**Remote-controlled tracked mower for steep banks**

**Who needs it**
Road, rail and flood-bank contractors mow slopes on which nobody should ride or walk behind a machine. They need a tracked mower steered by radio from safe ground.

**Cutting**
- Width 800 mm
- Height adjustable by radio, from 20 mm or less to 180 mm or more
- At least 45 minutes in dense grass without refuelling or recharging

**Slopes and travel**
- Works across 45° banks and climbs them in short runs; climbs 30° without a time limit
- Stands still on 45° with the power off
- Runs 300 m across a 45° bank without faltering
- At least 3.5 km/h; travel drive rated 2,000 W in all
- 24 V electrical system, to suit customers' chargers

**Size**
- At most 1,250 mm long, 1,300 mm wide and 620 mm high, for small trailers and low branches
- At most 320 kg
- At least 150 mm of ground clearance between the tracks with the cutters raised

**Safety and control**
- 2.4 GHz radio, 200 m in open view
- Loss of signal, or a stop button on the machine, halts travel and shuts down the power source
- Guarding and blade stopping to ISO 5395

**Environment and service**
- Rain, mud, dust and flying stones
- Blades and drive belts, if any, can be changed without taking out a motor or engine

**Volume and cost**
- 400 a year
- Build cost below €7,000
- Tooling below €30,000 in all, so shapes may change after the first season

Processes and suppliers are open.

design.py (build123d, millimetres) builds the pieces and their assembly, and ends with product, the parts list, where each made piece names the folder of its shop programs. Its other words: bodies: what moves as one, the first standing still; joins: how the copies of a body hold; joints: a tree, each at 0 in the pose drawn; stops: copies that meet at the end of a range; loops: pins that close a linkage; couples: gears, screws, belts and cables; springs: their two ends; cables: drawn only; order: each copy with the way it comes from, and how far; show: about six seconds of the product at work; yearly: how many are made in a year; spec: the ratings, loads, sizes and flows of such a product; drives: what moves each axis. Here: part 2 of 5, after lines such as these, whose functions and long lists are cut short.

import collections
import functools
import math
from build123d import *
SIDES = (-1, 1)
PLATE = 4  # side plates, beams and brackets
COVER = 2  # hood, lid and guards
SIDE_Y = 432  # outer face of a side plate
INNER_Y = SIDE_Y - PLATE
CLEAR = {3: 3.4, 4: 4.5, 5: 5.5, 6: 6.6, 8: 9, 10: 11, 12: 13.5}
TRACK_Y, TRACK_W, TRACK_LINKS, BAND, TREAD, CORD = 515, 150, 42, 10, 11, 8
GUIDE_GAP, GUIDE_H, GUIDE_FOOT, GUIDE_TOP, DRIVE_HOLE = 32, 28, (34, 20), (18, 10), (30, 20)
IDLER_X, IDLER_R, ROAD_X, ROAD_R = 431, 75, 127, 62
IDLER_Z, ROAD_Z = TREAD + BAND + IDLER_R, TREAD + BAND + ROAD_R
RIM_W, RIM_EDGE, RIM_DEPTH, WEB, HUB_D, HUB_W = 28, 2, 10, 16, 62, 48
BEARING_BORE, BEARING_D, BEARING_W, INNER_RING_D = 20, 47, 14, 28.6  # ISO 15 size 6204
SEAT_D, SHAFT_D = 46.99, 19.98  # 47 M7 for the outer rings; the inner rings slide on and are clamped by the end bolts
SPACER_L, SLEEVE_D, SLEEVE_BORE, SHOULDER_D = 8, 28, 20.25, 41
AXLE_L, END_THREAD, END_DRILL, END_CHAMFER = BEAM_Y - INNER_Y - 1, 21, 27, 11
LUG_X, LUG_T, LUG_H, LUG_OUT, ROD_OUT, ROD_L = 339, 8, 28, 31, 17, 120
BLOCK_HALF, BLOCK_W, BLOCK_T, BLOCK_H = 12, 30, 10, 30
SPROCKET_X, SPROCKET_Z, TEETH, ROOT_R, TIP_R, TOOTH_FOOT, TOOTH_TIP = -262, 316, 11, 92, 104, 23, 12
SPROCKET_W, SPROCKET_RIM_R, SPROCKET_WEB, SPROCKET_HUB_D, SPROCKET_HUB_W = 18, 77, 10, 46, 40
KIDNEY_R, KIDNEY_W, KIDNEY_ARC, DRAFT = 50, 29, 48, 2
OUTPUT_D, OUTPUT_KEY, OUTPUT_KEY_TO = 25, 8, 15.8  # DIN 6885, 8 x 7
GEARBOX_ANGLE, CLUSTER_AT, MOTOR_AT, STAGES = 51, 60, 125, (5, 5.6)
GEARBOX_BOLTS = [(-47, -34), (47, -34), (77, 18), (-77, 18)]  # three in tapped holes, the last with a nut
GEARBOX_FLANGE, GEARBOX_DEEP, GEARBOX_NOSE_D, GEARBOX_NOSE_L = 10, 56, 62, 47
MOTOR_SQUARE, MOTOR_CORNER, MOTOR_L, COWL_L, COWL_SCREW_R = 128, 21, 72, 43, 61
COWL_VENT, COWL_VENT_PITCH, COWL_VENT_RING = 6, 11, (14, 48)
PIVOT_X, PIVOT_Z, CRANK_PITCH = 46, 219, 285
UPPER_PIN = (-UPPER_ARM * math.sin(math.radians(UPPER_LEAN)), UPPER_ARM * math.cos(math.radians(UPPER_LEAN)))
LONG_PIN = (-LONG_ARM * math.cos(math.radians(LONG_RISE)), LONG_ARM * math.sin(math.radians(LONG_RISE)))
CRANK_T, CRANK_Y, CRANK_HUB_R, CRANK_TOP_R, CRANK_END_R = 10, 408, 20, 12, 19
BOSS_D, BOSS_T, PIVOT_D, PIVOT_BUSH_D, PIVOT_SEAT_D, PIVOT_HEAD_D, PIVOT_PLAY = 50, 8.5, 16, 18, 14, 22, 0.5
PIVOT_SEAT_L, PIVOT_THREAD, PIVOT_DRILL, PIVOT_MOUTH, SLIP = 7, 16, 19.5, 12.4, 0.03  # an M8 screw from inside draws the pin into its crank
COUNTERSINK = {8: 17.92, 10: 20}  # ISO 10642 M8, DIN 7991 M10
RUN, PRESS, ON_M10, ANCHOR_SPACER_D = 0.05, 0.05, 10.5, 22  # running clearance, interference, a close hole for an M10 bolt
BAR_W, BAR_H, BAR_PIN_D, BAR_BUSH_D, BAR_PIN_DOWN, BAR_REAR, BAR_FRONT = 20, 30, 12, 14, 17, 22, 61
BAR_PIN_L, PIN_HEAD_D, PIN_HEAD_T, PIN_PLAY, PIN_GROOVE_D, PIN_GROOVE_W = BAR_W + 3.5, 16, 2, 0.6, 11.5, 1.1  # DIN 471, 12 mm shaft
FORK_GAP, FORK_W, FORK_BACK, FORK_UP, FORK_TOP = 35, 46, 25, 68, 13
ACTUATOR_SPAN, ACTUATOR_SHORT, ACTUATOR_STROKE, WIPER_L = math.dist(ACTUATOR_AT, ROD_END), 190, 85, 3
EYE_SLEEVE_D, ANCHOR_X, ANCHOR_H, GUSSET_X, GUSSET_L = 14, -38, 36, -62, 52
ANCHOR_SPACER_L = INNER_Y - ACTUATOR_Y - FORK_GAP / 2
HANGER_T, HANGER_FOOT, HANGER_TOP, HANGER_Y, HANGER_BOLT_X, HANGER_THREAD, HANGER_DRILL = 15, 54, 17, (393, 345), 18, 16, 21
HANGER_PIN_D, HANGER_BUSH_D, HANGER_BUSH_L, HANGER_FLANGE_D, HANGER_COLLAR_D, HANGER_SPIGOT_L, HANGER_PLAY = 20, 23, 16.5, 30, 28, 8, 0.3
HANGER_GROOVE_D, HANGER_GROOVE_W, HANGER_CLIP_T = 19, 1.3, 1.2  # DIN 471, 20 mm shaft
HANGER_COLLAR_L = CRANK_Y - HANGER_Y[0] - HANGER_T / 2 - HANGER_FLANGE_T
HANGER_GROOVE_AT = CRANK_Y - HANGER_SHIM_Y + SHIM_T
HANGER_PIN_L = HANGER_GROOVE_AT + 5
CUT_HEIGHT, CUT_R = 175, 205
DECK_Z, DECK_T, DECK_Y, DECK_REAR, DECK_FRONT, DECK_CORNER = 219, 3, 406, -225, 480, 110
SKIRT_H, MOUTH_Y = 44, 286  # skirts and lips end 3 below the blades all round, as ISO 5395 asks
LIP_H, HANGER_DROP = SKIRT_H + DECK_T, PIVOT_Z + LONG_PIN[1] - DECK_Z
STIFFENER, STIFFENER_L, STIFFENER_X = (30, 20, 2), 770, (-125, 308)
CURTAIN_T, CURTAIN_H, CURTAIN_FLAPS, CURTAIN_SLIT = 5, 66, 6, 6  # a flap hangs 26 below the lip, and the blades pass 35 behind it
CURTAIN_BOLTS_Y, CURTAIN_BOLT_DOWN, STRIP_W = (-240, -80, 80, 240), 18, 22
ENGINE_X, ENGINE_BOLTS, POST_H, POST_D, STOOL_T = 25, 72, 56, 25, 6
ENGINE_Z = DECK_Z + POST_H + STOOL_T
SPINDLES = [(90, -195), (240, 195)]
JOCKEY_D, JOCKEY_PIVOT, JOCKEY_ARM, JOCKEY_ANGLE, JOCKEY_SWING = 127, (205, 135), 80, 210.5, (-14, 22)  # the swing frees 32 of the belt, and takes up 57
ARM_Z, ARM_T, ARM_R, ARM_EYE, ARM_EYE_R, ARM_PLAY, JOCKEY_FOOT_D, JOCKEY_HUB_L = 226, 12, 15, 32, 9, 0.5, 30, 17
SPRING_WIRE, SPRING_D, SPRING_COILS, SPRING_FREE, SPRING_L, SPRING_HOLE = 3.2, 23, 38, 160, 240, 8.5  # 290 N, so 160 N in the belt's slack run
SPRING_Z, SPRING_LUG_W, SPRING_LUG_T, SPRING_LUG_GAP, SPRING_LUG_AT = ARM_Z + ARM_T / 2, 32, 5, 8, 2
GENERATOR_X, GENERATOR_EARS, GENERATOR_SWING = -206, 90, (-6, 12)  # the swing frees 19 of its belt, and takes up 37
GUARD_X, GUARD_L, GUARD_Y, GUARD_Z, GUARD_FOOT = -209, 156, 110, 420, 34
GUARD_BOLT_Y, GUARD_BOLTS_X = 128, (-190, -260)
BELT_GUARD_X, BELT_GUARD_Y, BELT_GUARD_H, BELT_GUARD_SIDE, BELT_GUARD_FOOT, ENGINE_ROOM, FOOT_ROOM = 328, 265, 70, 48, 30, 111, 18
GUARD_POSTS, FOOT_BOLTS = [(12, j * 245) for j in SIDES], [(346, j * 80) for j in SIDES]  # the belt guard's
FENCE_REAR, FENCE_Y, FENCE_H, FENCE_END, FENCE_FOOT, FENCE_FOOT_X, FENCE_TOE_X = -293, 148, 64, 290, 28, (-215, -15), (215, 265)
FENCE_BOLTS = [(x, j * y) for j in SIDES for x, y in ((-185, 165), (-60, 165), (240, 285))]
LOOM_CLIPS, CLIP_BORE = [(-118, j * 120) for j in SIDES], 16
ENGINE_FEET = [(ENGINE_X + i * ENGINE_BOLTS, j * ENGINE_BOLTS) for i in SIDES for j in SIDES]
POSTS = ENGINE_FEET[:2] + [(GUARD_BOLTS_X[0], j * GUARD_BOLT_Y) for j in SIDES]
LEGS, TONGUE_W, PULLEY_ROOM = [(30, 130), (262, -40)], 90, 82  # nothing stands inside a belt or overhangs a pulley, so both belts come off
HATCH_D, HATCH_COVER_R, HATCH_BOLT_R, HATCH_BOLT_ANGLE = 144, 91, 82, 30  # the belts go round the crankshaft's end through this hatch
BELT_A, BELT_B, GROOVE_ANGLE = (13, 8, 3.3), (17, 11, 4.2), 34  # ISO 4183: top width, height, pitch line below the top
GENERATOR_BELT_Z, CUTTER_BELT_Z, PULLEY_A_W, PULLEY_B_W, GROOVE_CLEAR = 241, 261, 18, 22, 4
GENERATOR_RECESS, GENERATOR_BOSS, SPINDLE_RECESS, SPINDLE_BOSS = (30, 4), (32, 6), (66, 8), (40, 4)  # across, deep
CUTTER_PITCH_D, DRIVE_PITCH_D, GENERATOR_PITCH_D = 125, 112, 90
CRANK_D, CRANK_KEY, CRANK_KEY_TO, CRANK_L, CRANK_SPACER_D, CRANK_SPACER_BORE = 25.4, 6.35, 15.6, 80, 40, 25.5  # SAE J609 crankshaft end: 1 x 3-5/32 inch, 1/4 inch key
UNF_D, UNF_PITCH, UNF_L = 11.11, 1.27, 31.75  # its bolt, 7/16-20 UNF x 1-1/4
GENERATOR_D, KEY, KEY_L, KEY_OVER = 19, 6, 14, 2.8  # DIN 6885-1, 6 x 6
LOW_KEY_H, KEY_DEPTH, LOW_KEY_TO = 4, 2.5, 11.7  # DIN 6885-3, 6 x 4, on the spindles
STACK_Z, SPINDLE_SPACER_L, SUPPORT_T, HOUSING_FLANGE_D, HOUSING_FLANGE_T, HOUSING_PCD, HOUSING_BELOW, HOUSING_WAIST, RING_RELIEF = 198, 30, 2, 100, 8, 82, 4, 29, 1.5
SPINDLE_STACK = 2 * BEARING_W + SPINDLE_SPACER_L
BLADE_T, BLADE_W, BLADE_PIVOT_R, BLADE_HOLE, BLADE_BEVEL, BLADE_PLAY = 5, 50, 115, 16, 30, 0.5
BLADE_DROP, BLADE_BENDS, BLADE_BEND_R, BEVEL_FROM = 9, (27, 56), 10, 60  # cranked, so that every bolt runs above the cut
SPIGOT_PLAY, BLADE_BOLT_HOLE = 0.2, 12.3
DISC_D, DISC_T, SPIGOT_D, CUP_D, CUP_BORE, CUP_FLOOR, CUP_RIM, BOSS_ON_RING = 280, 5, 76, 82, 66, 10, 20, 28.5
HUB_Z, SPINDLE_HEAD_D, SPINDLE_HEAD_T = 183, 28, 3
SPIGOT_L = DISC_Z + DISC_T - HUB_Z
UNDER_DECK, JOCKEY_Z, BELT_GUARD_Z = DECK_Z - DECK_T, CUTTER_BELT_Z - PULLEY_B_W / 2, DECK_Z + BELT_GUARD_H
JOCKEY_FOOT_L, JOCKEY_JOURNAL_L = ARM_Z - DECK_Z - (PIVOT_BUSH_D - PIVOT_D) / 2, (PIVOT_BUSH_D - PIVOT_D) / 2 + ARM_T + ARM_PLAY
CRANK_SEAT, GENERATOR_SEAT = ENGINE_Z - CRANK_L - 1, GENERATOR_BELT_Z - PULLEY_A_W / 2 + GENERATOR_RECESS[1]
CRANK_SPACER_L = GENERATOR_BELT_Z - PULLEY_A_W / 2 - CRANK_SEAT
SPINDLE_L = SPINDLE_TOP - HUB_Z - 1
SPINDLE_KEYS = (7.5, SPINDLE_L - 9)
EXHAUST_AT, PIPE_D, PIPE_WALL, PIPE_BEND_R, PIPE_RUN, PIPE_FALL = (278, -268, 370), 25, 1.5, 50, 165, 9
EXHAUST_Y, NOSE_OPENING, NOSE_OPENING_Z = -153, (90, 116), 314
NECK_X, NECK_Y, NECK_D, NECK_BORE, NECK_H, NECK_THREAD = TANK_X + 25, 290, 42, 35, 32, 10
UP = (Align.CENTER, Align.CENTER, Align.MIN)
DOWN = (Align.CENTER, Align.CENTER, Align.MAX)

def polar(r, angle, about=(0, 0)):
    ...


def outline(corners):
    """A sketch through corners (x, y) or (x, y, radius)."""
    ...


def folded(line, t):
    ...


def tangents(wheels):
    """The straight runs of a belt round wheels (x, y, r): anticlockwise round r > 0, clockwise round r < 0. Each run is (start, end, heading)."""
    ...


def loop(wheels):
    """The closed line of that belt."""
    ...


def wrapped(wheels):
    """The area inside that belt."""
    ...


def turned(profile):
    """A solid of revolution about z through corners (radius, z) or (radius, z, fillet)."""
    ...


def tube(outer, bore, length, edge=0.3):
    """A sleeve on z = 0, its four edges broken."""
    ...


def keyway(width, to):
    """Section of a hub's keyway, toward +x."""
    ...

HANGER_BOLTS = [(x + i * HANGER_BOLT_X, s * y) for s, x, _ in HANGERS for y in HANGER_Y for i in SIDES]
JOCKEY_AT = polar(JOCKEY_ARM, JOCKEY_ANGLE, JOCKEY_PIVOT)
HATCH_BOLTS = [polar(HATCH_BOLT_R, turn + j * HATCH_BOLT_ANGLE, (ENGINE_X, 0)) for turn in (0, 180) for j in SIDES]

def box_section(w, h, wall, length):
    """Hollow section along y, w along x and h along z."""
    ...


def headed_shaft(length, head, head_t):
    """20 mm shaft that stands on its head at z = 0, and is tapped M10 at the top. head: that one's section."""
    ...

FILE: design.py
def make_tension_block():
    """The axle bolt clamps its foot; the rod is screwed into its upright, along +x."""
    end = BLOCK_HALF + BLOCK_T
    with BuildPart() as block:
        extrude(Plane.XZ * outline([(-BLOCK_HALF, 0), (end, 0), (end, BLOCK_H), (BLOCK_HALF, BLOCK_H), (BLOCK_HALF, BLOCK_T), (-BLOCK_HALF, BLOCK_T)]), BLOCK_W / 2, both=True)
        Hole(CLEAR[10] / 2)
        with Locations(Plane.YZ.offset(end) * Location((0, ROD_OUT))):
            Hole(5, BLOCK_T)
    return block.part


def sprocket_casting(hub_width):
    """Rim, web, hub and windows, drafted from the middle plane z = 0. One tooth points along +x."""
    with BuildPart() as half:
        Cone(ROOT_R, ROOT_R - SPROCKET_W / 2 * math.tan(math.radians(DRAFT)), SPROCKET_W / 2, align=UP)
        tooth = outline([(ROOT_R - 3, -TOOTH_FOOT / 2), (TIP_R, -TOOTH_TIP / 2), (TIP_R, TOOTH_TIP / 2), (ROOT_R - 3, TOOTH_FOOT / 2)])
        for place in PolarLocations(0, TEETH):
            extrude(place * tooth, SPROCKET_W / 2, taper=DRAFT)
        hub, web = SPROCKET_HUB_D / 2, SPROCKET_WEB / 2
        revolve(Plane.XZ * outline([(hub, web, 3), (SPROCKET_RIM_R - 3, web, 3), (SPROCKET_RIM_R, SPROCKET_W / 2), (SPROCKET_RIM_R, SPROCKET_W), (0, SPROCKET_W), (0, SPROCKET_W / 2), (hub - 0.4, SPROCKET_W / 2)]), Axis.Z, mode=Mode.SUBTRACT)
        with Locations((0, 0, SPROCKET_W / 2)):
            Cone(hub - 0.4, hub - 0.4 - (hub_width - SPROCKET_W) / 35, (hub_width - SPROCKET_W) / 2, align=UP)
        for k in range(3):
            with BuildSketch():
                SlotArc(Edge.make_three_point_arc(*[polar(KIDNEY_R, 60 + 120 * k + a * KIDNEY_ARC / 2) for a in (-1, 0, 1)]), KIDNEY_W)
            extrude(amount=SPROCKET_W / 2, taper=-DRAFT, mode=Mode.SUBTRACT)
        mirror(about=Plane.XY)
    return half.part


def make_sprocket():
    with BuildPart() as sprocket:
        add(sprocket_casting(SPROCKET_HUB_W))
        Hole(OUTPUT_D / 2)
        chamfer(sprocket.edges().filter_by(GeomType.CIRCLE).filter_by(lambda e: abs(e.radius - OUTPUT_D / 2) < 0.01), 0.5)
        extrude(keyway(OUTPUT_KEY, OUTPUT_KEY_TO), SPROCKET_HUB_W, both=True, mode=Mode.SUBTRACT)
    return sprocket.part


# ================================================================ lift
def make_bell_crank_right(inner=0):
    """The pivot is the origin; the upper arm takes the drag bar, the long arm the deck. inner: the z of the face that is countersunk."""
    with BuildPart() as crank:
        with BuildSketch() as plan:
            add(wrapped([(0, 0, CRANK_HUB_R), (*UPPER_PIN, CRANK_TOP_R)]))
            add(wrapped([(0, 0, CRANK_HUB_R), (*LONG_PIN, CRANK_END_R)]))
            fillet(plan.vertices().sort_by_distance((-1.5 * CRANK_HUB_R, CRANK_HUB_R, 0))[0], 15)
        extrude(amount=CRANK_T)
        for place, d in ((UPPER_PIN, BAR_BUSH_D), (LONG_PIN, HANGER_PIN_D)):
            with Locations(place):
                Hole(d / 2)
        with Locations(Plane.XY.offset(inner) if inner else -Plane.XY):
            CounterSinkHole(PIVOT_SEAT_D / 2, COUNTERSINK[8] / 2, counter_sink_angle=90)
    return crank.part


def make_bell_crank_left():
    return make_bell_crank_right(CRANK_T)


def make_pivot_pin():
    """Slides through the side plate into the crank up to its shoulder, z = 0; its head keeps the crank on."""
    r, seat, head, out = (PIVOT_D - RUN) / 2, (PIVOT_SEAT_D - SLIP) / 2, PIVOT_HEAD_D / 2, SIDE_Y - CRANK_Y - CRANK_T + PIVOT_PLAY
    with BuildPart() as pin:
        add(turned([(0, -PIVOT_SEAT_L), (seat - 0.4, -PIVOT_SEAT_L), (seat, 0.4 - PIVOT_SEAT_L), (seat, 0), (r, 0), (r, out),
                    (head, out), (head, out + PIN_HEAD_T - 0.5), (head - 0.5, out + PIN_HEAD_T), (0, out + PIN_HEAD_T)]))
        with Locations(-Plane.XY.offset(-PIVOT_SEAT_L)):
            CounterSinkHole(4, PIVOT_MOUTH / 2, PIVOT_THREAD, 90)
            Hole(3.4, PIVOT_DRILL - 1.2)
    return pin.part


def make_drag_bar():
    """A channel, open below, that straddles both cranks. The rear pin lies along y through the origin."""
    top, half = BAR_PIN_DOWN, BAR_W / 2
    section = [(-half, top - BAR_H), (PLATE - half, top - BAR_H), (PLATE - half, top - PLATE), (half - PLATE, top - PLATE), (half - PLATE, top - BAR_H), (half, top - BAR_H), (half, top), (-half, top)]
    with BuildPart() as bar:
        extrude(Plane.YZ.offset(-BAR_REAR) * outline(section), BAR_REAR + CRANK_PITCH + BAR_FRONT)
        with Locations(Plane.XZ):
            with Locations((0, 0), (CRANK_PITCH, 0)):
                Hole(BAR_PIN_D / 2)
    return bar.part


def make_rod_fork():
    """Foot and outer cheek, welded on the drag bar; the actuator's tube can pass between the cheeks."""
    half, hole = FORK_GAP / 2 + PLATE, FORK_UP - BAR_PIN_DOWN
    with BuildPart() as fork:
        extrude(Plane.YZ * folded([(PLATE - half, 0), (half, 0), (half, hole + FORK_TOP)], PLATE), FORK_W / 2, both=True)
        fillet(fork.edges().filter_by(Axis.Y).group_by(Axis.Z)[-1], FORK_TOP)
        with Locations(Plane.XZ * Location((0, hole))):
            Hole(ON_M10 / 2)
    return fork.part


def make_fork_cheek():
    """The hole is the origin."""
    half, foot = FORK_W / 2, BAR_PIN_DOWN - FORK_UP
    with BuildPart() as cheek:
        extrude(outline([(-half, foot), (half, foot), (half, FORK_TOP, FORK_TOP), (-half, FORK_TOP, FORK_TOP)]), PLATE)
        Hole(ON_M10 / 2)
    return cheek.part


def make_bar_pin():
    """The head bears on z = 0; the neck under it is pressed into the bar's outer wall, so the pin turns only in the crank's bush. The groove takes a DIN 471 circlip."""
    neck = (BAR_PIN_D + PRESS) / 2
    r, root, head, groove, end = (BAR_PIN_D - RUN) / 2, PIN_GROOVE_D / 2, PIN_HEAD_D / 2, -BAR_W - PIN_PLAY, -BAR_PIN_L
    return turned([(0, end), (r - 0.5, end), (r, end + 0.5), (r, groove - PIN_GROOVE_W), (root, groove - PIN_GROOVE_W), (root, groove), (r, groove), (r, 0.5 - PLATE), (neck, 1 - PLATE), (neck, 0),
                   (head, 0), (head, PIN_HEAD_T - 0.5), (head - 0.5, PIN_HEAD_T), (0, PIN_HEAD_T)])


def make_eye_sleeve():
    return tube(EYE_SLEEVE_D - RUN, ON_M10, FORK_GAP)


def make_anchor_spacer():
    return tube(ANCHOR_SPACER_D, ON_M10, ANCHOR_SPACER_L)


def make_hanger_pin():
    """Its collar lies on the crank at z = 0, and its spigot is plug-welded from outside. The groove takes a DIN 471 circlip."""
    r, root, collar, far = (HANGER_PIN_D - RUN) / 2, HANGER_GROOVE_D / 2, HANGER_COLLAR_D / 2, HANGER_GROOVE_AT + HANGER_GROOVE_W
    return turned([(0, -HANGER_SPIGOT_L), (r - 0.5, -HANGER_SPIGOT_L), (r, 0.5 - HANGER_SPIGOT_L), (r, 0), (collar, 0), (collar, HANGER_COLLAR_L), (r, HANGER_COLLAR_L),
                   (r, HANGER_GROOVE_AT), (root, HANGER_GROOVE_AT), (root, far), (r, far), (r, HANGER_PIN_L - 1), (r - 1, HANGER_PIN_L), (0, HANGER_PIN_L)])


def make_deck_hanger():
    """Bolted on the deck from below; the bush's axis is the origin."""
    half = HANGER_FOOT / 2
    with BuildPart() as hanger:
        extrude(outline([(-half, -HANGER_DROP), (half, -HANGER_DROP), (half, HANGER_TOP, 14), (-half, HANGER_TOP, 14)]), HANGER_T)
        Hole(HANGER_BUSH_D / 2)
        with Locations(Plane.XZ.offset(HANGER_DROP)):
            with Locations(*[(i * HANGER_BOLT_X, HANGER_T / 2) for i in SIDES]):
                Hole(4, HANGER_THREAD)
                Hole(3.4, HANGER_DRILL - 2)
    return hanger.part


# ================================================================ deck
def make_deck_top():
    """Its top face is z = 0; the folded lips shut the blades in, and carry the curtains."""
    bend = 2 * DECK_T
    with BuildPart() as top:
        with BuildSketch():
            add(outline([(DECK_REAR, -DECK_Y, bend), (DECK_FRONT, -DECK_Y, DECK_CORNER), (DECK_FRONT, DECK_Y, DECK_CORNER), (DECK_REAR, DECK_Y, bend)]))
            with Locations((DECK_REAR, 0), (DECK_FRONT, 0)):
                Rectangle(2 * bend, 2 * MOUTH_Y, mode=Mode.SUBTRACT)
                with GridLocations(0, 2 * MOUTH_Y - DECK_T, 1, 2):
                    SlotCenterToCenter(2 * bend + 1, DECK_T, mode=Mode.SUBTRACT)  # bend reliefs
            with Locations(*SPINDLES):
                Circle(HUB_D / 2 + 0.2, mode=Mode.SUBTRACT)
                with PolarLocations(HOUSING_PCD / 2, 4, 45):
                    Circle(CLEAR[8] / 2, mode=Mode.SUBTRACT)
            for places, d in ((POSTS + LEGS + [JOCKEY_PIVOT], CLEAR[10]), (HANGER_BOLTS, CLEAR[8]), (FOOT_BOLTS + FENCE_BOLTS + GUARD_POSTS, CLEAR[6]), ([(ENGINE_X, 0)], HATCH_D), (HATCH_BOLTS, CLINCH[6][0])):
                with Locations(*places):
                    Circle(d / 2, mode=Mode.SUBTRACT)
            slack, tight = (JOCKEY_ANGLE + swing + i * math.degrees((10 - CLEAR[10]) / 2 / JOCKEY_ARM) for i, swing in zip(SIDES, JOCKEY_SWING))
            SlotArc(Edge.make_three_point_arc(*[polar(JOCKEY_ARM, a, JOCKEY_PIVOT) for a in (slack, JOCKEY_ANGLE, tight)]), CLEAR[10], mode=Mode.SUBTRACT)  # its ends stop the jockey's bolt
        extrude(amount=-DECK_T)
        for lip in ([(DECK_FRONT, -LIP_H), (DECK_FRONT, 0), (DECK_FRONT - bend - 1, 0)], [(DECK_REAR + bend + 1, 0), (DECK_REAR, 0), (DECK_REAR, -LIP_H)]):
            extrude(Plane.XZ * folded(lip, DECK_T), MOUTH_Y - DECK_T, both=True)
        with BuildSketch(Plane.YZ):
            with Locations(*[(y, -CURTAIN_BOLT_DOWN) for y in CURTAIN_BOLTS_Y]):
                Circle(CLEAR[6] / 2)
        extrude(amount=DECK_FRONT, both=True, mode=Mode.SUBTRACT)
    return top.part


def make_deck_skirt():
    """The left skirt; turned over it is the right one."""
    lip_end = MOUTH_Y - DECK_T  # its ends are butt-welded to the lips, so the deck's rim is one closed band
    with BuildPart() as skirt:
        extrude(folded([(DECK_FRONT, lip_end), (DECK_FRONT, DECK_Y, DECK_CORNER - DECK_T), (DECK_REAR, DECK_Y), (DECK_REAR, lip_end)], DECK_T), SKIRT_H / 2, both=True)
    return skirt.part


def make_deck_stiffener():
    return box_section(*STIFFENER, STIFFENER_L)


def curtain_corners():
    """Slit into flaps that give way to the grass; the bolts lie on y = 0."""
    half, top, low, slit = MOUTH_Y - DECK_T, STRIP_W / 2, STRIP_W / 2 - CURTAIN_H, CURTAIN_SLIT / 2
    middles = [half * (2 * k / CURTAIN_FLAPS - 1) for k in range(1, CURTAIN_FLAPS)]
    slits = [corner for x in middles for corner in ((x - slit, low, 2), (x - slit, -top - 4, 2), (x + slit, -top - 4, 2), (x + slit, low, 2))]
    return [(-half, low, 3), *slits, (half, low, 3), (half, top, 3), (-half, top, 3)]


def make_curtain():
    with BuildPart() as curtain:
        with BuildSketch():
            add(outline(curtain_corners()))
            with Locations(*[(y, 0) for y in CURTAIN_BOLTS_Y]):
                Circle(CLEAR[6] / 2, mode=Mode.SUBTRACT)
        extrude(amount=CURTAIN_T)
    return curtain.part


def make_curtain_strip():
    with BuildPart() as strip:
        with BuildSketch():
            RectangleRounded(2 * (MOUTH_Y - DECK_T), STRIP_W, 3)
            with Locations(*[(y, 0) for y in CURTAIN_BOLTS_Y]):
                Circle(CLEAR[6] / 2, mode=Mode.SUBTRACT)
        extrude(amount=DECK_T)
    return strip.part


def make_engine_post():
    return tube(POST_D, CLEAR[10], POST_H, 0.5)


def make_plate_leg():
    """Welded under the engine plate; tapped M10 in its foot, z = 0."""
    with BuildPart() as leg:
        Cylinder(POST_D / 2, POST_H, align=UP)
        chamfer(leg.edges().filter_by(GeomType.CIRCLE), 0.5)
        with Locations(-Plane.XY):
            CounterSinkHole(5, END_CHAMFER / 2, END_THREAD, 90)
            Hole(4.25, END_DRILL - 1.5)
    return leg.part


def make_engine_plate():
    """Carries engine and generator; the generator swings about its right ear to tighten its belt. The tongue reaches over the cutters' belt to a leg."""
    rear, front, wide = GUARD_X - GUARD_L / 2 - 3, ENGINE_X + ENGINE_BOLTS + 20, GUARD_Y + GUARD_FOOT + 2
    pivot, (leg_x, leg_y), half = (GENERATOR_X, -GENERATOR_EARS), LEGS[1], TONGUE_W / 2
    notch_x, notch_y = SPINDLES[0][0] - PULLEY_ROOM, SPINDLES[0][1] + PULLEY_ROOM
    with BuildPart() as plate:
        with BuildSketch():
            add(outline([(rear, -wide, 10), (notch_x, -wide, 10), (notch_x + 40, notch_y, 30), (front, notch_y, 10), (front, leg_y - half, 10), (leg_x + 20, leg_y - 20, 15), (leg_x + 20, leg_y + 20, 15),
                         (front, leg_y + half, 10), (front, wide, 10), (rear, wide, 10)]))
            for places, d in (([(ENGINE_X, 0)], 124), ([(GENERATOR_X, 0)], 112), ([pivot], CLEAR[8]), (LOOM_CLIPS, 6), (ENGINE_FEET + [(x, j * GUARD_BOLT_Y) for x in GUARD_BOLTS_X for j in SIDES], CLEAR[10])):
                with Locations(*places):
                    Circle(d / 2, mode=Mode.SUBTRACT)
            SlotArc(Edge.make_three_point_arc(*[polar(2 * GENERATOR_EARS, 90 + a, pivot) for a in (GENERATOR_SWING[0], 0, GENERATOR_SWING[1])]), CLEAR[8], mode=Mode.SUBTRACT)
        extrude(amount=STOOL_T)
        with Locations(-Plane.XY):  # this foot's screw lies over the jockey
            with Locations((ENGINE_FEET[3][0], -ENGINE_FEET[3][1])):
                CounterSinkHole(CLEAR[10] / 2, COUNTERSINK[10] / 2, counter_sink_angle=90)
    return plate.part


def make_hatch_cover():
    """One half; it goes in sideways beside the crankshaft's spacer."""
    with BuildPart() as cover:
        with BuildSketch():
            Circle(HATCH_COVER_R)
            Circle(CRANK_SPACER_D / 2 + 3, mode=Mode.SUBTRACT)
            with Locations((0.5, 0)):
                Rectangle(2 * HATCH_COVER_R, 2 * HATCH_COVER_R, align=(Align.MAX, Align.CENTER), mode=Mode.SUBTRACT)
            with Locations(*[polar(HATCH_BOLT_R, j * HATCH_BOLT_ANGLE) for j in SIDES]):
                Circle(CLEAR[6] / 2, mode=Mode.SUBTRACT)
        extrude(amount=COVER)
    return cover.part


def make_crankshaft_spacer():
    return tube(CRANK_SPACER_D, CRANK_SPACER_BORE, CRANK_SPACER_L)


def make_tail_pipe():
    """Starts along +y from the origin, on the silencer's stub, and turns forward and a little down."""
    across = EXHAUST_Y - EXHAUST_AT[1]
    with BuildPart() as pipe:
        with BuildLine():
            FilletPolyline((0, 0, 0), (0, across, 0), (PIPE_RUN * math.cos(math.radians(PIPE_FALL)), across, -PIPE_RUN * math.sin(math.radians(PIPE_FALL))), radius=PIPE_BEND_R)
        with BuildSketch(Plane.XZ):
            Circle(PIPE_D / 2)
            Circle(PIPE_D / 2 - PIPE_WALL, mode=Mode.SUBTRACT)
        sweep()
    return pipe.part


def make_generator_guard():
    high, leg = GUARD_Z - ENGINE_Z - COVER, GUARD_Y - COVER
    with BuildPart() as guard:
        extrude(Plane.YZ * folded([(-GUARD_Y - GUARD_FOOT, 0), (-leg, 0), (-leg, high), (leg, high), (leg, 0), (GUARD_Y + GUARD_FOOT, 0)], COVER), GUARD_L / 2, both=True)
        with Locations(*[(x - GUARD_X, j * GUARD_BOLT_Y, 0) for x in GUARD_BOLTS_X for j in SIDES]):
            Hole(CLEAR[10] / 2)
    return guard.part


def make_belt_guard():
    """Covers the cutters' belt and pulleys. It lies on its two posts, z = 0, and draws out forward with the engine in place."""
    bend = BELT_GUARD_X - COVER
    with BuildPart() as guard:
        extrude(Plane.YZ * folded([(-BELT_GUARD_Y, -BELT_GUARD_SIDE), (-BELT_GUARD_Y, 0), (BELT_GUARD_Y, 0), (BELT_GUARD_Y, -BELT_GUARD_SIDE)], COVER), bend - COVER)
        extrude(Plane.XZ * folded([(bend - 2 * COVER, 0), (BELT_GUARD_X, 0), (BELT_GUARD_X, -BELT_GUARD_H), (BELT_GUARD_X + BELT_GUARD_FOOT, -BELT_GUARD_H)], COVER), BELT_GUARD_Y - 2 * COVER, both=True)
        with BuildSketch():
            Rectangle(2 * ENGINE_X, 2 * ENGINE_ROOM)
            for places, r in (([(ENGINE_X, 0)], ENGINE_ROOM), (ENGINE_FEET[2:], FOOT_ROOM)):
                with Locations(*places):
                    Circle(r)
        extrude(amount=COVER, mode=Mode.SUBTRACT)
        with Locations(*GUARD_POSTS, *FOOT_BOLTS):
            Hole(CLEAR[6] / 2)
    return guard.part


@functools.cache
def make_belt_fence_left():
    """Stands on the deck, z = 0, and shuts the belts in from behind and from the side."""
    bend, wide = 2 * COVER, BELT_GUARD_Y + COVER + 1
    with BuildPart() as fence:
        extrude(Plane.XY.offset(bend) * folded([(FENCE_REAR, 1), (FENCE_REAR, FENCE_Y), (-1, FENCE_Y), (-1, wide), (FENCE_END, wide)], COVER), FENCE_H - bend)
        for (start, end), y in ((FENCE_FOOT_X, FENCE_Y), (FENCE_TOE_X, wide)):
            extrude(Plane.YZ.offset(start) * folded([(y, 2 * bend), (y, 0), (y + FENCE_FOOT, 0)], COVER), end - start)
        extrude(Plane.XZ.offset(2 * bend - FENCE_Y) * folded([(FENCE_REAR - COVER, 2 * bend), (FENCE_REAR - COVER, 0), (DECK_REAR - DECK_T, 0)], COVER), FENCE_Y - 2 * bend - 1)  # floor under the generator's pulley
        with Locations(*FENCE_BOLTS[3:]):
            Hole(CLEAR[6] / 2)
    return fence.part


def make_belt_fence_right():
    with BuildPart() as fence:
        add(make_belt_fence_left())
        mirror(about=Plane.XZ, mode=Mode.REPLACE)
    return fence.part


def make_jockey_post():
    return tube(POST_D, CLEAR[10], JOCKEY_Z - ARM_Z - ARM_T, 0.5)


def make_jockey_pivot():
    """Bolted on the deck, z = 0; the arm's bush turns on its journal."""
    foot, r, bore, top = JOCKEY_FOOT_D / 2, (PIVOT_D - RUN) / 2, ON_M10 / 2, JOCKEY_FOOT_L + JOCKEY_JOURNAL_L
    return turned([(bore, 0), (foot, 0), (foot, JOCKEY_FOOT_L), (r, JOCKEY_FOOT_L), (r, top - 0.5), (r - 0.5, top), (bore, top)])

def make_jockey_arm():
    """The pivot is the origin; the jockey stands on +x, with the spring's eye beside it."""
    with BuildPart() as arm:
        with BuildSketch():
            add(wrapped([(0, 0, ARM_R), (JOCKEY_ARM, 0, ARM_R), (JOCKEY_ARM, ARM_EYE, ARM_EYE_R)]))
            for place, d in (((0, 0), PIVOT_BUSH_D), ((JOCKEY_ARM, 0), 10), ((JOCKEY_ARM, ARM_EYE), SPRING_HOLE)):
                with Locations(place):
                    Circle(d / 2, mode=Mode.SUBTRACT)
        extrude(amount=ARM_T)
    return arm.part


def make_spring_lug():
    """A staple, welded on the deck. The spring comes from -x and hooks round its bar; the origin is the end of the hook, and y points up."""
    foot, top = DECK_Z - SPRING_Z, SPRING_LUG_T / 2
    with BuildPart() as lug:
        with BuildSketch(Plane.ZY.offset(SPRING_LUG_AT)):
            add(outline([(-SPRING_LUG_W / 2, foot), (SPRING_LUG_W / 2, foot), (SPRING_LUG_W / 2, top, 6), (-SPRING_LUG_W / 2, top, 6)]))
            with Locations((0, foot)):
                RectangleRounded(SPRING_LUG_GAP, 2 * (-top - foot), 2, mode=Mode.SUBTRACT)
        extrude(amount=SPRING_LUG_T)
    return lug.part


def make_jockey_spring():
    return tube(SPRING_D, SPRING_D - 2 * SPRING_WIRE, SPRING_L, 0)


def groove(belt, pitch_d, z):
    """Corners of a V groove whose middle is at z, from below."""
    wide, high, over = belt
    top, deep = pitch_d / 2 + over, high + GROOVE_CLEAR
    floor = wide / 2 - deep * math.tan(math.radians(GROOVE_ANGLE / 2))
    return [(top, z - wide / 2), (top - deep, z - floor), (top - deep, z + floor), (top, z + wide / 2)]


def keyed(profile, bore, key, key_to):
    """A turned piece, its profile running from the bore's lower end to its upper, with chamfered bore and keyway."""
    low, high, r = profile[0][1], profile[-1][1], bore / 2
    with BuildPart() as part:
        add(turned([(r + 0.5, low), *profile, (r + 0.5, high), (r, high - 0.5), (r, low + 0.5)]))
        extrude(Plane.XY.offset(low) * keyway(key, key_to), high - low, mode=Mode.SUBTRACT)
    return part.part


def recess(size, wide):
    """Corners of the pocket in a pulley's lower face."""
    return [(size[0] / 2, size[1] - wide / 2), (size[0] / 2, -wide / 2)]


def make_drive_pulley():
    """The generator's groove is on z = 0, the cutters' above it."""
    rise = CUTTER_BELT_Z - GENERATOR_BELT_Z
    a, b = groove(BELT_A, DRIVE_PITCH_D, 0), groove(BELT_B, CUTTER_PITCH_D, rise)
    step = (a[-1][1] + b[0][1]) / 2
    return keyed([(a[0][0], -PULLEY_A_W / 2), *a, (a[0][0], step - 0.5), (b[0][0], step + 0.5), *b, (b[0][0], rise + PULLEY_B_W / 2)], CRANK_D, CRANK_KEY, CRANK_KEY_TO)


def make_generator_pulley():
    a = groove(BELT_A, GENERATOR_PITCH_D, 0)
    half, boss = PULLEY_A_W / 2, GENERATOR_BOSS[0] / 2
    return keyed([*recess(GENERATOR_RECESS, PULLEY_A_W), (a[0][0], -half), *a, (a[0][0], half), (boss, half), (boss, half + GENERATOR_BOSS[1])], GENERATOR_D, KEY, GENERATOR_D / 2 + KEY_OVER)


def make_spindle_pulley():
    """It reaches down round the housing's top, so that the belt pulls close to the upper bearing."""
    b, half, boss = groove(BELT_B, CUTTER_PITCH_D, 0), PULLEY_B_W / 2, SPINDLE_BOSS[0] / 2
    return keyed([*recess(SPINDLE_RECESS, PULLEY_B_W), (b[0][0], -half), *b, (b[0][0], half), (boss, half), (boss, half + SPINDLE_BOSS[1])], BEARING_BORE, KEY, LOW_KEY_TO)


def housing_seat(mouth):
    """Corners of a seat for one bearing, whose outer face is z = 0, from the mouth in to the waist that centres the spacer."""
    r, relief = SEAT_D / 2, -BEARING_W - RING_RELIEF
    return [(r + 0.8, mouth), (r, mouth - 0.8), (r, -BEARING_W), (SHOULDER_D / 2, -BEARING_W), (SHOULDER_D / 2, relief), (HOUSING_WAIST / 2, relief)]


def make_spindle_housing():
    """The lower bearing stands on z = 0; the flange lies on the deck. A bearing goes in from each end."""
    r, flange, under = HUB_D / 2, HOUSING_FLANGE_D / 2, DECK_Z - STACK_Z
    over, top = under + HOUSING_FLANGE_T, SPINDLE_STACK
    with BuildPart() as housing:
        add(turned([(r - 1, -HOUSING_BELOW), (r, 1 - HOUSING_BELOW), (r, under), (flange, under), (flange, over), (r, over), (r, top - 1), (r - 1, top),
                    *[(x, top + z) for x, z in housing_seat(0)], *[(x, -z) for x, z in housing_seat(HOUSING_BELOW)[::-1]]]))
        with PolarLocations(HOUSING_PCD / 2, 4, 45):
            Hole(CLEAR[8] / 2)
    return housing.part


def make_spindle_spacer():
    return tube(SLEEVE_D, SLEEVE_BORE, SPINDLE_SPACER_L)


def make_spindle():
    """The hub lies on its head, so no bolt hangs under the cutter."""
    with BuildSketch() as head:
        Circle(SPINDLE_HEAD_D / 2)
    with BuildPart() as spindle:
        add(headed_shaft(SPINDLE_L, head.sketch, SPINDLE_HEAD_T))
        with BuildSketch(Plane.YZ.offset(SHAFT_D / 2)):
            with Locations(*[(0, z) for z in SPINDLE_KEYS]):
                SlotOverall(KEY_L, KEY, rotation=90)
        extrude(amount=-KEY_DEPTH, mode=Mode.SUBTRACT)
    return spindle.part


def make_cutter_hub():
    """Its rim stands round the housing's foot, so that grass can't wind into the bearing."""
    spigot = (SPIGOT_D - SPIGOT_PLAY) / 2
    return keyed([(spigot - 0.5, 0), (spigot, 0.5), (spigot, SPIGOT_L), (CUP_D / 2, SPIGOT_L), (CUP_D / 2, CUP_RIM), (CUP_BORE / 2, CUP_RIM), (CUP_BORE / 2, CUP_FLOOR),
                  (BOSS_ON_RING / 2, CUP_FLOOR), (BOSS_ON_RING / 2, STACK_Z - HUB_Z)], BEARING_BORE, KEY, LOW_KEY_TO)


def make_cutter_disc():
    with BuildPart() as disc:
        with BuildSketch():
            Circle(DISC_D / 2)
            Circle(SPIGOT_D / 2, mode=Mode.SUBTRACT)
            with PolarLocations(BLADE_PIVOT_R, 2):
                Circle(BLADE_BOLT_HOLE / 2, mode=Mode.SUBTRACT)
        extrude(amount=DISC_T)
    return disc.part


def blade_blank():
    """It swings about the origin, and can turn right round under the disc. Its root lies on z = 0, its tip lower."""
    reach = CUT_R - BLADE_PIVOT_R
    with BuildPart() as blank:
        with BuildSketch():
            with Locations((reach / 2, 0)):
                SlotCenterToCenter(reach, BLADE_W)
            Circle(reach, mode=Mode.INTERSECT)
            Circle(BLADE_HOLE / 2 + 0.15, mode=Mode.SUBTRACT)
        extrude(amount=2 * BLADE_DROP, both=True)
        side = folded([(-BLADE_W, 0), (BLADE_BENDS[0], 0, BLADE_BEND_R), (BLADE_BENDS[1], -BLADE_DROP, BLADE_BEND_R), (CUT_R, -BLADE_DROP)], BLADE_T)
        extrude(Plane.XZ * side, BLADE_W, both=True, mode=Mode.INTERSECT)
    return blank.part


def make_blade():
    """Its tip is bevelled on both edges."""
    run = BLADE_T / math.tan(math.radians(BLADE_BEVEL))
    with BuildPart() as blade:
        add(blade_blank())
        for j in SIDES:
            wedge = outline([(j * BLADE_W / 2, -BLADE_DROP), (j * BLADE_W / 2, BLADE_T - BLADE_DROP), (j * (BLADE_W / 2 - run), BLADE_T - BLADE_DROP)])
            extrude(Plane.YZ.offset(BEVEL_FROM) * wedge, CUT_R, dir=(1, 0, 0), mode=Mode.SUBTRACT)
    return blade.part


# ================================================================ bought units
TRACK_WHEELS = [(-IDLER_X, IDLER_Z, IDLER_R), (IDLER_X, IDLER_Z, IDLER_R), (SPROCKET_X, SPROCKET_Z, ROOT_R)]


def lug(foot, top, high, sunk=4):
    """A moulded block between two outlines; its foot is carried on below z = 0."""
    with BuildPart() as block:
        for z, corners in ((-sunk, [(f[0] + (f[0] - t[0]) * sunk / high, f[1] + (f[1] - t[1]) * sunk / high) for f, t in zip(foot, top)]), (high, top)):
            with BuildSketch(Plane.XY.offset(z)):
                Polygon(*corners, align=None)
        loft(ruled=True)
    return block.part


def make_track():
    """Endless rubber on steel cords and core bars: stepped tread bars outside, two rows of guide lugs inside, drive holes between them."""
    cord = loop([(x, z, r + CORD) for x, z, r in TRACK_WHEELS])
    pitch, edge = cord.length / TRACK_LINKS, TRACK_W / 2
    tooth = cord.param_at_point(polar(ROOT_R + CORD, 6 * 360 / TEETH - 90, (SPROCKET_X, SPROCKET_Z))) * cord.length
    zigzag = [(11, 5), (27, 5), (34, -5), (50, -5), (57, 5), (edge - 0.5, 5)]  # across the track, along it
    bars = [lug(*[[(s - half, j * y) for y, s in zigzag] + [(s + half, j * y) for y, s in zigzag[::-1]] for half in (15, 6.5)], TREAD + 1) for j in SIDES]
    guides = [lug(*[[(i * long / 2, j * (GUIDE_GAP + GUIDE_FOOT[1] + k * wide) / 2) for i, k in ((-1, -1), (1, -1), (1, 1), (-1, 1))] for long, wide in (GUIDE_FOOT, GUIDE_TOP)], GUIDE_H) for j in SIDES]

    def station(s, out):
        point, way = (f((s / cord.length) % 1) for f in (cord.position_at, cord.tangent_at))
        normal = Vector(way.Y, -way.X)
        return Plane(point + normal * out, way, normal if out > 0 else -normal)

    with BuildPart() as track:
        with BuildSketch():
            add(wrapped([(x, z, r + BAND) for x, z, r in TRACK_WHEELS]))
            add(wrapped(TRACK_WHEELS), mode=Mode.SUBTRACT)
        extrude(amount=edge, both=True)
        links = [tooth + (k + 0.5) * pitch for k in range(TRACK_LINKS)]
        add([station(s, BAND - CORD) * bar for s in links for bar in bars] + [station(s, -CORD) * guide for s in links for guide in guides])
        extrude(wrapped([(x, z, r + BAND + TREAD) for x, z, r in TRACK_WHEELS]), TRACK_W, both=True, mode=Mode.INTERSECT)
        with Locations(*[station(s - pitch / 2, -1) for s in links]):
            Box(*DRIVE_HOLE, 3 * BAND, mode=Mode.SUBTRACT)
    return track.part


def v_belt(belt, wheels):
    """A belt in place; wheels give its pitch line."""
    wide, high, over = belt
    start, _, heading = tangents(wheels)[0]
    low = wide / 2 - high * math.tan(math.radians(GROOVE_ANGLE / 2))
    with BuildPart() as part:
        section = Plane((*start, 0), (*polar(1, heading - 90), 0), (*polar(1, heading), 0)) * outline([(over, -wide / 2), (over, wide / 2), (over - high, low), (over - high, -low)])
        sweep(section, loop(wheels))
    return part.part


def make_cutter_belt():
    return v_belt(BELT_B, [*[(x, y, CUTTER_PITCH_D / 2) for x, y in [(ENGINE_X, 0), *SPINDLES]], (*JOCKEY_AT, -JOCKEY_D / 2 - BELT_B[2])])


def make_generator_belt():
    return v_belt(BELT_A, [(ENGINE_X, 0, DRIVE_PITCH_D / 2), (GENERATOR_X, 0, GENERATOR_PITCH_D / 2)])


def make_jockey_wheel():
    return turned([(14.2, 1), (24, 1), (26, 9), (JOCKEY_D / 2 - 2, 9), (JOCKEY_D / 2 - 2, 1), (JOCKEY_D / 2 + 4, 1), (JOCKEY_D / 2 + 4, 2), (JOCKEY_D / 2, 2), (JOCKEY_D / 2, 20), (JOCKEY_D / 2 + 4, 20), (JOCKEY_D / 2 + 4, 21), (JOCKEY_D / 2 - 2, 21), (JOCKEY_D / 2 - 2, 12), (26, 12), (24, 16), (14.2, 16)])


def make_jockey_hub():
    return tube(28, 10.2, JOCKEY_HUB_L)


# ---- gearmotor: the output shaft is z, the flange lies on z = 0 against the side plate, the motor is toward +x and -z
OUTPUT_GEAR_R, CLUSTER_GEAR_R = CLUSTER_AT * STAGES[0] / (STAGES[0] + 1), (MOTOR_AT - CLUSTER_AT) * STAGES[1] / (STAGES[1] + 1)
SPROCKET_SEAT = TRACK_Y - SPROCKET_HUB_W / 2 - INNER_Y
GEARBOX_HOLES = [polar(math.hypot(x, z), math.degrees(math.atan2(z, x)) - GEARBOX_ANGLE) for x, z in GEARBOX_BOLTS]


def motor_section(inset=0):
    half, cut = MOTOR_SQUARE / 2 - inset, MOTOR_CORNER - 0.6 * inset
    return outline([c for k in range(4) for c in ((*polar(half - cut, 90 * k + 90, polar(half, 90 * k)), 5), (*polar(half - cut, 90 * k, polar(half, 90 * k + 90)), 5))])


@functools.cache
def make_gearbox_case_right():
    with BuildPart() as case:
        extrude(wrapped([(*GEARBOX_HOLES[k], 13) for k in (0, 1, 2)] + [(CLUSTER_AT, 0, 60), (*GEARBOX_HOLES[3], 13)]), -GEARBOX_FLANGE)
        extrude(wrapped([(0, 0, OUTPUT_GEAR_R + 8), (CLUSTER_AT, 0, CLUSTER_GEAR_R + 7), (MOTOR_AT, 0, 30)]), -GEARBOX_DEEP)
        extrude(Pos(MOTOR_AT, 0, -GEARBOX_DEEP) * motor_section(), 8)
        with Locations(*GEARBOX_HOLES[:2]):
            Cylinder(12, GEARBOX_FLANGE + 8, align=DOWN)
        Cylinder(GEARBOX_NOSE_D / 2, GEARBOX_NOSE_L, align=UP)
        chamfer(case.edges().group_by(Axis.Z)[-1], 1)
        extrude(Plane.XY.offset(-8) * wrapped([(0, 0, OUTPUT_GEAR_R + 1.5), (CLUSTER_AT, 0, CLUSTER_GEAR_R + 1.5), (MOTOR_AT, 0, 20)]), 16 - GEARBOX_DEEP, mode=Mode.SUBTRACT)
        with Locations((0, 0, -8)):
            Cylinder(26, GEARBOX_NOSE_L + 8, align=UP, mode=Mode.SUBTRACT)
        with Locations((CLUSTER_AT, 0, -2)):
            Cylinder(6.1, GEARBOX_DEEP - 4, align=DOWN, mode=Mode.SUBTRACT)
        with Locations((MOTOR_AT, 0, -GEARBOX_DEEP)):
            Hole(16, 9)
        with Locations(GEARBOX_HOLES[2]):
            Cylinder(10, GEARBOX_FLANGE + 8, align=DOWN)
        with Locations(*GEARBOX_HOLES[:3]):
            Hole(5, GEARBOX_FLANGE + 6)
        with Locations(GEARBOX_HOLES[3]):
            Hole(CLEAR[10] / 2, GEARBOX_FLANGE)
    return case.part


def make_gearbox_case_left():
    with BuildPart() as case:
        add(make_gearbox_case_right())
        mirror(about=Plane.XZ, mode=Mode.REPLACE)
    return case.part


def make_output_shaft():
    """With its gear, drawn at the pitch circle, its key, and the M12 stud for the sprocket's nut."""
    r, end = OUTPUT_D / 2, SPROCKET_SEAT + SPROCKET_HUB_W - 1
    with BuildPart() as shaft:
        add(turned([(0, -28), (OUTPUT_GEAR_R - 0.1, -28), (OUTPUT_GEAR_R - 0.1, -10), (16, -10), (16, -8), (r, -8), (r, GEARBOX_NOSE_L + 1), (16, GEARBOX_NOSE_L + 1), (16, SPROCKET_SEAT),
                    (r, SPROCKET_SEAT), (r, end - 0.8), (r - 0.8, end), (6, end), (6, end + 20), (5, end + 21), (0, end + 21)]))
        with BuildSketch(Plane.YZ):
            with Locations((0, SPROCKET_SEAT + SPROCKET_HUB_W / 2)):
                SlotOverall(32, OUTPUT_KEY, rotation=90)
        extrude(amount=OUTPUT_KEY_TO - 0.3)
    return shaft.part


def make_output_bearing():
    return tube(52, OUTPUT_D + 0.1, 15)


def make_output_seal():
    """DIN 3760, 25 x 52 x 7; its lip is drawn as it is before the shaft spreads it."""
    lip = OUTPUT_D / 2 - 0.4
    return turned([(lip + 1, 5), (14, 5), (14, 7), (26, 7), (26, 0), (24, 0), (24, 4), (16, 4), (14, 1), (lip + 1, 1), (lip, 2)])


def make_cluster_gear():
    pinion = CLUSTER_AT - OUTPUT_GEAR_R - 0.1
    return turned([(0, 2.2 - GEARBOX_DEEP), (6, 2.2 - GEARBOX_DEEP), (6, -46), (CLUSTER_GEAR_R - 0.1, -46), (CLUSTER_GEAR_R - 0.1, -32), (pinion, -32), (pinion, -9), (6, -9), (6, -2.2), (0, -2.2)])


def make_motor_housing():
    """From its face on z = 0 down; the rating plate is on the +x flat."""
    with BuildPart() as housing:
        extrude(motor_section(), -MOTOR_L)
        with Locations((0, 0, -8)):
            Cylinder(57, MOTOR_L - 16, align=DOWN, mode=Mode.SUBTRACT)
        Hole(16)
        with Locations(Plane.YZ.offset(MOTOR_SQUARE / 2) * Location((0, -54))):
            Box(60, 26, 1, align=UP)
    return housing.part


def make_motor_boot():
    return turned([(0, 0), (15, 0), (15, 16, 12), (0, 16)])


def make_motor_stator():
    with BuildPart() as stator:
        Cylinder(57, MOTOR_L - 20, align=DOWN)
        Hole(32.5)
        with PolarLocations(43, 12):
            Box(16, 9, 2 * MOTOR_L, mode=Mode.SUBTRACT)
    return stator.part


def make_motor_bearing():
    return tube(32, 15.1, 8)


def make_motor_rotor():
    """Pinion, magnet rotor and the brake's disc."""
    pinion, back = MOTOR_AT - CLUSTER_AT - CLUSTER_GEAR_R - 0.1, -MOTOR_L
    return turned([(0, 25), (pinion, 25), (pinion, 4), (7.5, 4), (7.5, -12), (32, -12), (32, back + 12), (7.5, back + 12), (7.5, back - 0.3), (38, back - 0.3), (38, back - 7), (0, back - 7)])


def make_motor_brake():
    return turned([(39, 0), (51, 0), (51, -36), (15, -36), (15, -7.3), (39, -7.3)])


def make_motor_cowl():
    with BuildPart() as cowl:
        extrude(motor_section(), -COWL_L)
        chamfer(cowl.edges().group_by(Axis.Z)[0], 3)
        extrude(motor_section(4), 4 - COWL_L, mode=Mode.SUBTRACT)
        with BuildSketch(Plane.XY.offset(-COWL_L)):
            grid = [(i * COWL_VENT_PITCH, j * COWL_VENT_PITCH) for i in range(-4, 5) for j in range(-4, 5)]
            with Locations(*[at for at in grid if COWL_VENT_RING[0] < math.hypot(*at) < COWL_VENT_RING[1]]):
                Rectangle(COWL_VENT, COWL_VENT)
        extrude(amount=4, mode=Mode.SUBTRACT)
        with Locations(Plane.XY.offset(-COWL_L)):
            Cylinder(7, 2, mode=Mode.SUBTRACT)
            with PolarLocations(COWL_SCREW_R, 4, 45):
                Cylinder(7, 5, mode=Mode.SUBTRACT)
                Cylinder(4.2, 3, align=UP)  # screw heads
    return cowl.part


# ---- linear actuator: the rear pin lies along y through the origin, the rod points to +x, the motor is above the tube
def make_actuator_housing():
    with BuildPart() as housing:
        with BuildSketch(Plane.YZ.offset(22)):
            with Locations((0, 21)):
                SlotCenterToCenter(42, 44, rotation=90)
        extrude(amount=34)
        fillet(housing.edges().group_by(Axis.X)[0], 3)
        with Locations(Plane.YZ.offset(56)):
            Cylinder(22, 66, align=UP)
            with Locations((0, 43)):
                Cylinder(19, 62, align=UP)
        with Locations(Plane.YZ.offset(78)):
            Cylinder(23, 10, align=UP)  # the band at the joint of case and neck
        extrude(Plane.XZ * wrapped([(0, 0, 12), (20, 0, 12)]), FORK_GAP / 2 - 0.3, both=True)
        with Locations(Plane.XZ):
            Hole(EYE_SLEEVE_D / 2)
        with Locations(Plane.YZ.offset(60)):
            Cylinder(16.5, 70, align=UP, mode=Mode.SUBTRACT)
    return housing.part


def make_actuator_tube():
    end = ACTUATOR_SHORT - 12 - WIPER_L
    with BuildPart() as barrel:
        with Locations(Plane.YZ.offset(60)):
            Cylinder(16.5, end - 60, align=UP)
        with Locations((end - 6, 0, 0)):
            Cylinder(2.5, 18.5, align=DOWN)  # the screw that holds the guide bush
        with Locations(Plane.YZ.offset(60)):
            Cylinder(10.6, ACTUATOR_SHORT, align=UP, mode=Mode.SUBTRACT)
    return barrel.part


def make_actuator_wiper():
    with BuildPart() as wiper:
        with Locations(Plane.YZ.offset(ACTUATOR_SHORT - 12 - WIPER_L)):
            Cylinder(16.5, WIPER_L, align=UP)
            Cylinder(10.6, WIPER_L, align=UP, mode=Mode.SUBTRACT)
    return wiper.part


def make_actuator_rod():
    """Its eye is the origin."""
    with BuildPart() as rod:
        with Locations(Plane.YZ.offset(12)):
            Cylinder(10.5, ACTUATOR_SHORT - 49, align=DOWN)
        chamfer(rod.edges().group_by(Axis.X)[-1], 2)
        with Locations(Plane.XZ):
            Hole(EYE_SLEEVE_D / 2)
    return rod.part


# ---- engine: the crankshaft is z, the mounting face z = 0, the cylinder points to +x
SHROUD_Z, SHROUD_TOP, SCREEN_R, SCREEN_Z, SCREEN_H = 128, 194, 100, 213, 28
DIPSTICK_AT, STARTER_AT, CARBURETTOR_AT = (-116, 135, SHROUD_Z + 3), (-68, -112), (195, 105, 85)
SILENCER, SILENCER_AT = (170, 68, 100), (200, -306, 69)  # beside the belt guard, with open air under it


def make_engine_block():
    with BuildPart() as block:
        Cylinder(108, SHROUD_Z, align=UP)
        with Locations(*[(i * ENGINE_BOLTS, j * ENGINE_BOLTS, 0) for i in SIDES for j in SIDES]):
            Cylinder(15, 40, align=UP)
            Hole(5, 26)
        with Locations((170, 0, 72)):
            Box(160, 104, 100)  # cylinder and head
            with GridLocations(14, 0, 8, 1):
                Box(4, 140, 112)  # cooling fins
        with BuildSketch(Plane.YZ.offset(250)):
            with Locations((0, 72)):
                RectangleRounded(110, 90, 20)
        extrude(amount=35, taper=8)  # valve cover
        with Locations((*STARTER_AT, 30)):
            Cylinder(34, SHROUD_Z - 30, align=UP)  # starter
        with Locations(CARBURETTOR_AT):
            Box(60, 80, 60)  # carburettor
            Cylinder(9, 58, align=DOWN)  # its fuel solenoid
        with Locations(Plane.XZ.offset(50) * Location((215, 72))):
            Cylinder(16, 58, align=UP)  # exhaust port
        with Locations((0, 0, 16)):
            Cylinder(84, SHROUD_Z - 32, align=UP, mode=Mode.SUBTRACT)
        Hole(17.6)
    return block.part


def make_engine_shroud():
    plan = outline([(-128, -152, 70), (150, -152, 60), (285, -110, 30), (285, 110, 30), (150, 152, 60), (-128, 152, 70)])
    with BuildPart() as shroud:
        extrude(Plane.XY.offset(SHROUD_Z) * plan, SHROUD_TOP - SHROUD_Z)
        fillet(shroud.edges().group_by(Axis.Z)[-1], 26)
        extrude(Plane.XY.offset(SHROUD_TOP - 12) * outline([(35, -128, 6), (260, -100, 20), (260, 100, 20), (35, 128, 6)]), 16, taper=12)  # air cleaner's lid
        with Locations((165, 20, SHROUD_TOP - 10)):
            Cylinder(44, 20, align=UP, mode=Mode.SUBTRACT)  # the well of its knob
            Cylinder(32, 9, align=UP)
        extrude(Plane.XZ * outline([(132, SHROUD_TOP + 5), (300, SHROUD_TOP - 45), (300, SHROUD_TOP + 5)]), 160, both=True, mode=Mode.SUBTRACT)
        add(turned([(0, SHROUD_TOP - 2), (SCREEN_R + 20, SHROUD_TOP - 2), (SCREEN_R + 15, SCREEN_Z - 4, 2), (SCREEN_R + 10, SCREEN_Z - 4), (SCREEN_R + 9, SCREEN_Z, 2), (0, SCREEN_Z)]))
        with Locations((0, 0, SHROUD_Z)):
            Cylinder(104, SHROUD_TOP - SHROUD_Z - 6, align=UP, mode=Mode.SUBTRACT)
        Hole(SCREEN_R - 6)
        with Locations(DIPSTICK_AT):
            Cylinder(16, SHROUD_TOP, align=UP, mode=Mode.SUBTRACT)
    return shroud.part


def make_engine_screen():
    """The guard over the cooling fan: a slotted rim, and rings on spokes."""
    with BuildPart() as screen:
        add(turned([(SCREEN_R - 4, 0), (SCREEN_R, 0), (SCREEN_R, SCREEN_H, 4), (SCREEN_R - 8, SCREEN_H), (SCREEN_R - 8, SCREEN_H - 4), (SCREEN_R - 4, SCREEN_H - 4)]))
        with Locations((0, 0, SCREEN_H / 2 - 1)):
            for quarter in range(4):  # the rim is blank at its four fixings
                with PolarLocations(SCREEN_R, 16, 90 * quarter + 55, 70, endpoint=True):
                    Box(12, 4, SCREEN_H - 10, mode=Mode.SUBTRACT)
        with BuildSketch(Plane.XY.offset(SCREEN_H)):
            for r in range(86, 24, -10):
                Circle(r)
                Circle(r - 4, mode=Mode.SUBTRACT)
            Circle(17)
            with PolarLocations(SCREEN_R / 2, 12):
                Rectangle(SCREEN_R - 12, 4)
        extrude(amount=-3)
    return screen.part


def make_crankshaft():
    """With its webs, flywheel and fan, and the key in its end."""
    shoulder, end = CUTTER_BELT_Z + PULLEY_B_W / 2 - ENGINE_Z, -CRANK_L
    with BuildPart() as shaft:
        add(turned([(0, end), (CRANK_D / 2 - 0.8, end), (CRANK_D / 2, end + 0.8), (CRANK_D / 2, shoulder), (17.5, shoulder), (17.5, 35), (62, 35), (62, 55), (22, 55), (22, 85), (62, 85), (62, 105), (17.5, 105),
                    (17.5, 135), (95, 135), (95, 170), (25, 170), (25, 200), (0, 200)]))
        with Locations((0, 0, 170)):
            with PolarLocations(70, 16):
                Box(40, 3, 26, align=UP)
        with BuildSketch(Plane.YZ):
            with Locations((0, shoulder - 20)):
                SlotOverall(32, CRANK_KEY, rotation=90)
        extrude(amount=CRANK_KEY_TO - 0.3)
        with Locations((0, 0, end)):
            Hole(UNF_D / 2, UNF_L)
    return shaft.part


def make_silencer():
    """With its pipe from the cylinder, its stay, the screwed heat shield on its outer side, its wire cage, and the stub for the tail pipe."""
    (long, wide, high), (x, y, z) = SILENCER, SILENCER_AT
    inner, outer, low = y + wide / 2, y - wide / 2, z - high / 2
    with BuildPart() as silencer:
        with Locations(SILENCER_AT):
            Box(*SILENCER)
        fillet(silencer.edges(), 18)
        with Locations(Plane.XZ.offset(108) * Location((215, 72))):
            Cylinder(16, -inner - 108, align=UP)
        extrude(Plane.XY.offset(z) * outline([(135, inner), (160, inner), (116, -52), (97, -52)]), 3)
        with BuildSketch(Plane.XZ.offset(6 - outer)):
            with Locations((x, z + 6)):
                RectangleRounded(long - 10, high - 20, 12)
        extrude(amount=1.5)
        with Locations(Plane.XZ.offset(-outer)):
            with Locations(*[(x + i * 55, z + k * 22) for i in (-1, 0, 1) for k in SIDES]):
                Cylinder(3.5, 10, align=UP)
        for level in (low - 3, low + 18):
            with BuildSketch(Plane.XY.offset(level)):
                with Locations((x, y - 2.5)):
                    RectangleRounded(long + 20, wide + 11, 20)
                    RectangleRounded(long + 14, wide + 5, 17, mode=Mode.SUBTRACT)
            extrude(amount=3)
        with Locations((x, outer - 6.5, low - 3)):
            with GridLocations(68, 0, 3, 1):
                Box(3, 2, 24, align=UP)
        with Locations(Plane.XZ.offset(-inner) * Location((EXHAUST_AT[0] - ENGINE_X, EXHAUST_AT[2] - ENGINE_Z))):
            Cylinder(PIPE_D / 2 - PIPE_WALL - 0.1, 20, align=DOWN)
            Cylinder(9.5, 20, align=DOWN, mode=Mode.SUBTRACT)
    return silencer.part


def make_dipstick():
    with BuildPart() as cap:
        Cylinder(9, 48, align=UP)
        with Locations((0, 0, 48)):
            Cylinder(15, 18, align=UP)
        fillet(cap.edges().group_by(Axis.Z)[-1], 4)
    return cap.part


def make_generator_stator():
    """Its face is z = 0, with an ear on each side."""
    with BuildPart() as stator:
        with BuildSketch():
            SlotCenterToCenter(2 * GENERATOR_EARS, 28, rotation=90)
        extrude(amount=14)
        Cylinder(72, 115, align=UP)
        fillet(stator.edges().group_by(Axis.Z)[-1], 8)
        with Locations((0, 0, 60)):
            with PolarLocations(72, 24):
                Box(8, 8, 70, mode=Mode.SUBTRACT)  # cooling grooves
        with Locations((0, 0, 14)):
            Cylinder(42.5, 86, align=UP, mode=Mode.SUBTRACT)
        Hole(12.6, 108)
        with Locations((0, -GENERATOR_EARS, 0), (0, GENERATOR_EARS, 0)):
            Hole(4)
    return stator.part


def make_generator_rotor():
    shoulder, end = GENERATOR_BELT_Z + PULLEY_A_W / 2 + GENERATOR_BOSS[1] - ENGINE_Z, GENERATOR_SEAT + 1 - ENGINE_Z
    with BuildPart() as rotor:
        add(turned([(0, end), (GENERATOR_D / 2 - 0.5, end), (GENERATOR_D / 2, end + 0.5), (GENERATOR_D / 2, shoulder), (12.5, shoulder), (12.5, 14.3), (42, 14.3), (42, 99.7), (12.5, 99.7), (12.5, 107), (0, 107)]))
        with BuildSketch(Plane.YZ):
            with Locations((0, (shoulder + end) / 2)):
                SlotOverall(KEY_L, KEY, rotation=90)
        extrude(amount=GENERATOR_D / 2 + KEY_OVER - 0.3)
        with Locations((0, 0, end)):
            Hole(4, 22)
    return rotor.part


def make_fuel_cap():
    """The neck's rim seats on z = 0."""
    with BuildPart() as cap:
        add(turned([(0, 0), (NECK_D / 2, 0), (NECK_D / 2, -8), (30, -8), (30, 3, 5), (10, 7), (8, 7), (8, 10), (0, 10)]))
        with Locations((0, 0, -8)):
            with PolarLocations(30.4, 36):
                Cylinder(1.2, 10, align=UP, mode=Mode.SUBTRACT)  # grip
        extrude(Plane.XY.offset(3) * wrapped([(12, -3, 7), (24, -3, 4)]), 7)  # the lock's dust flap, swung aside
    return cap.part
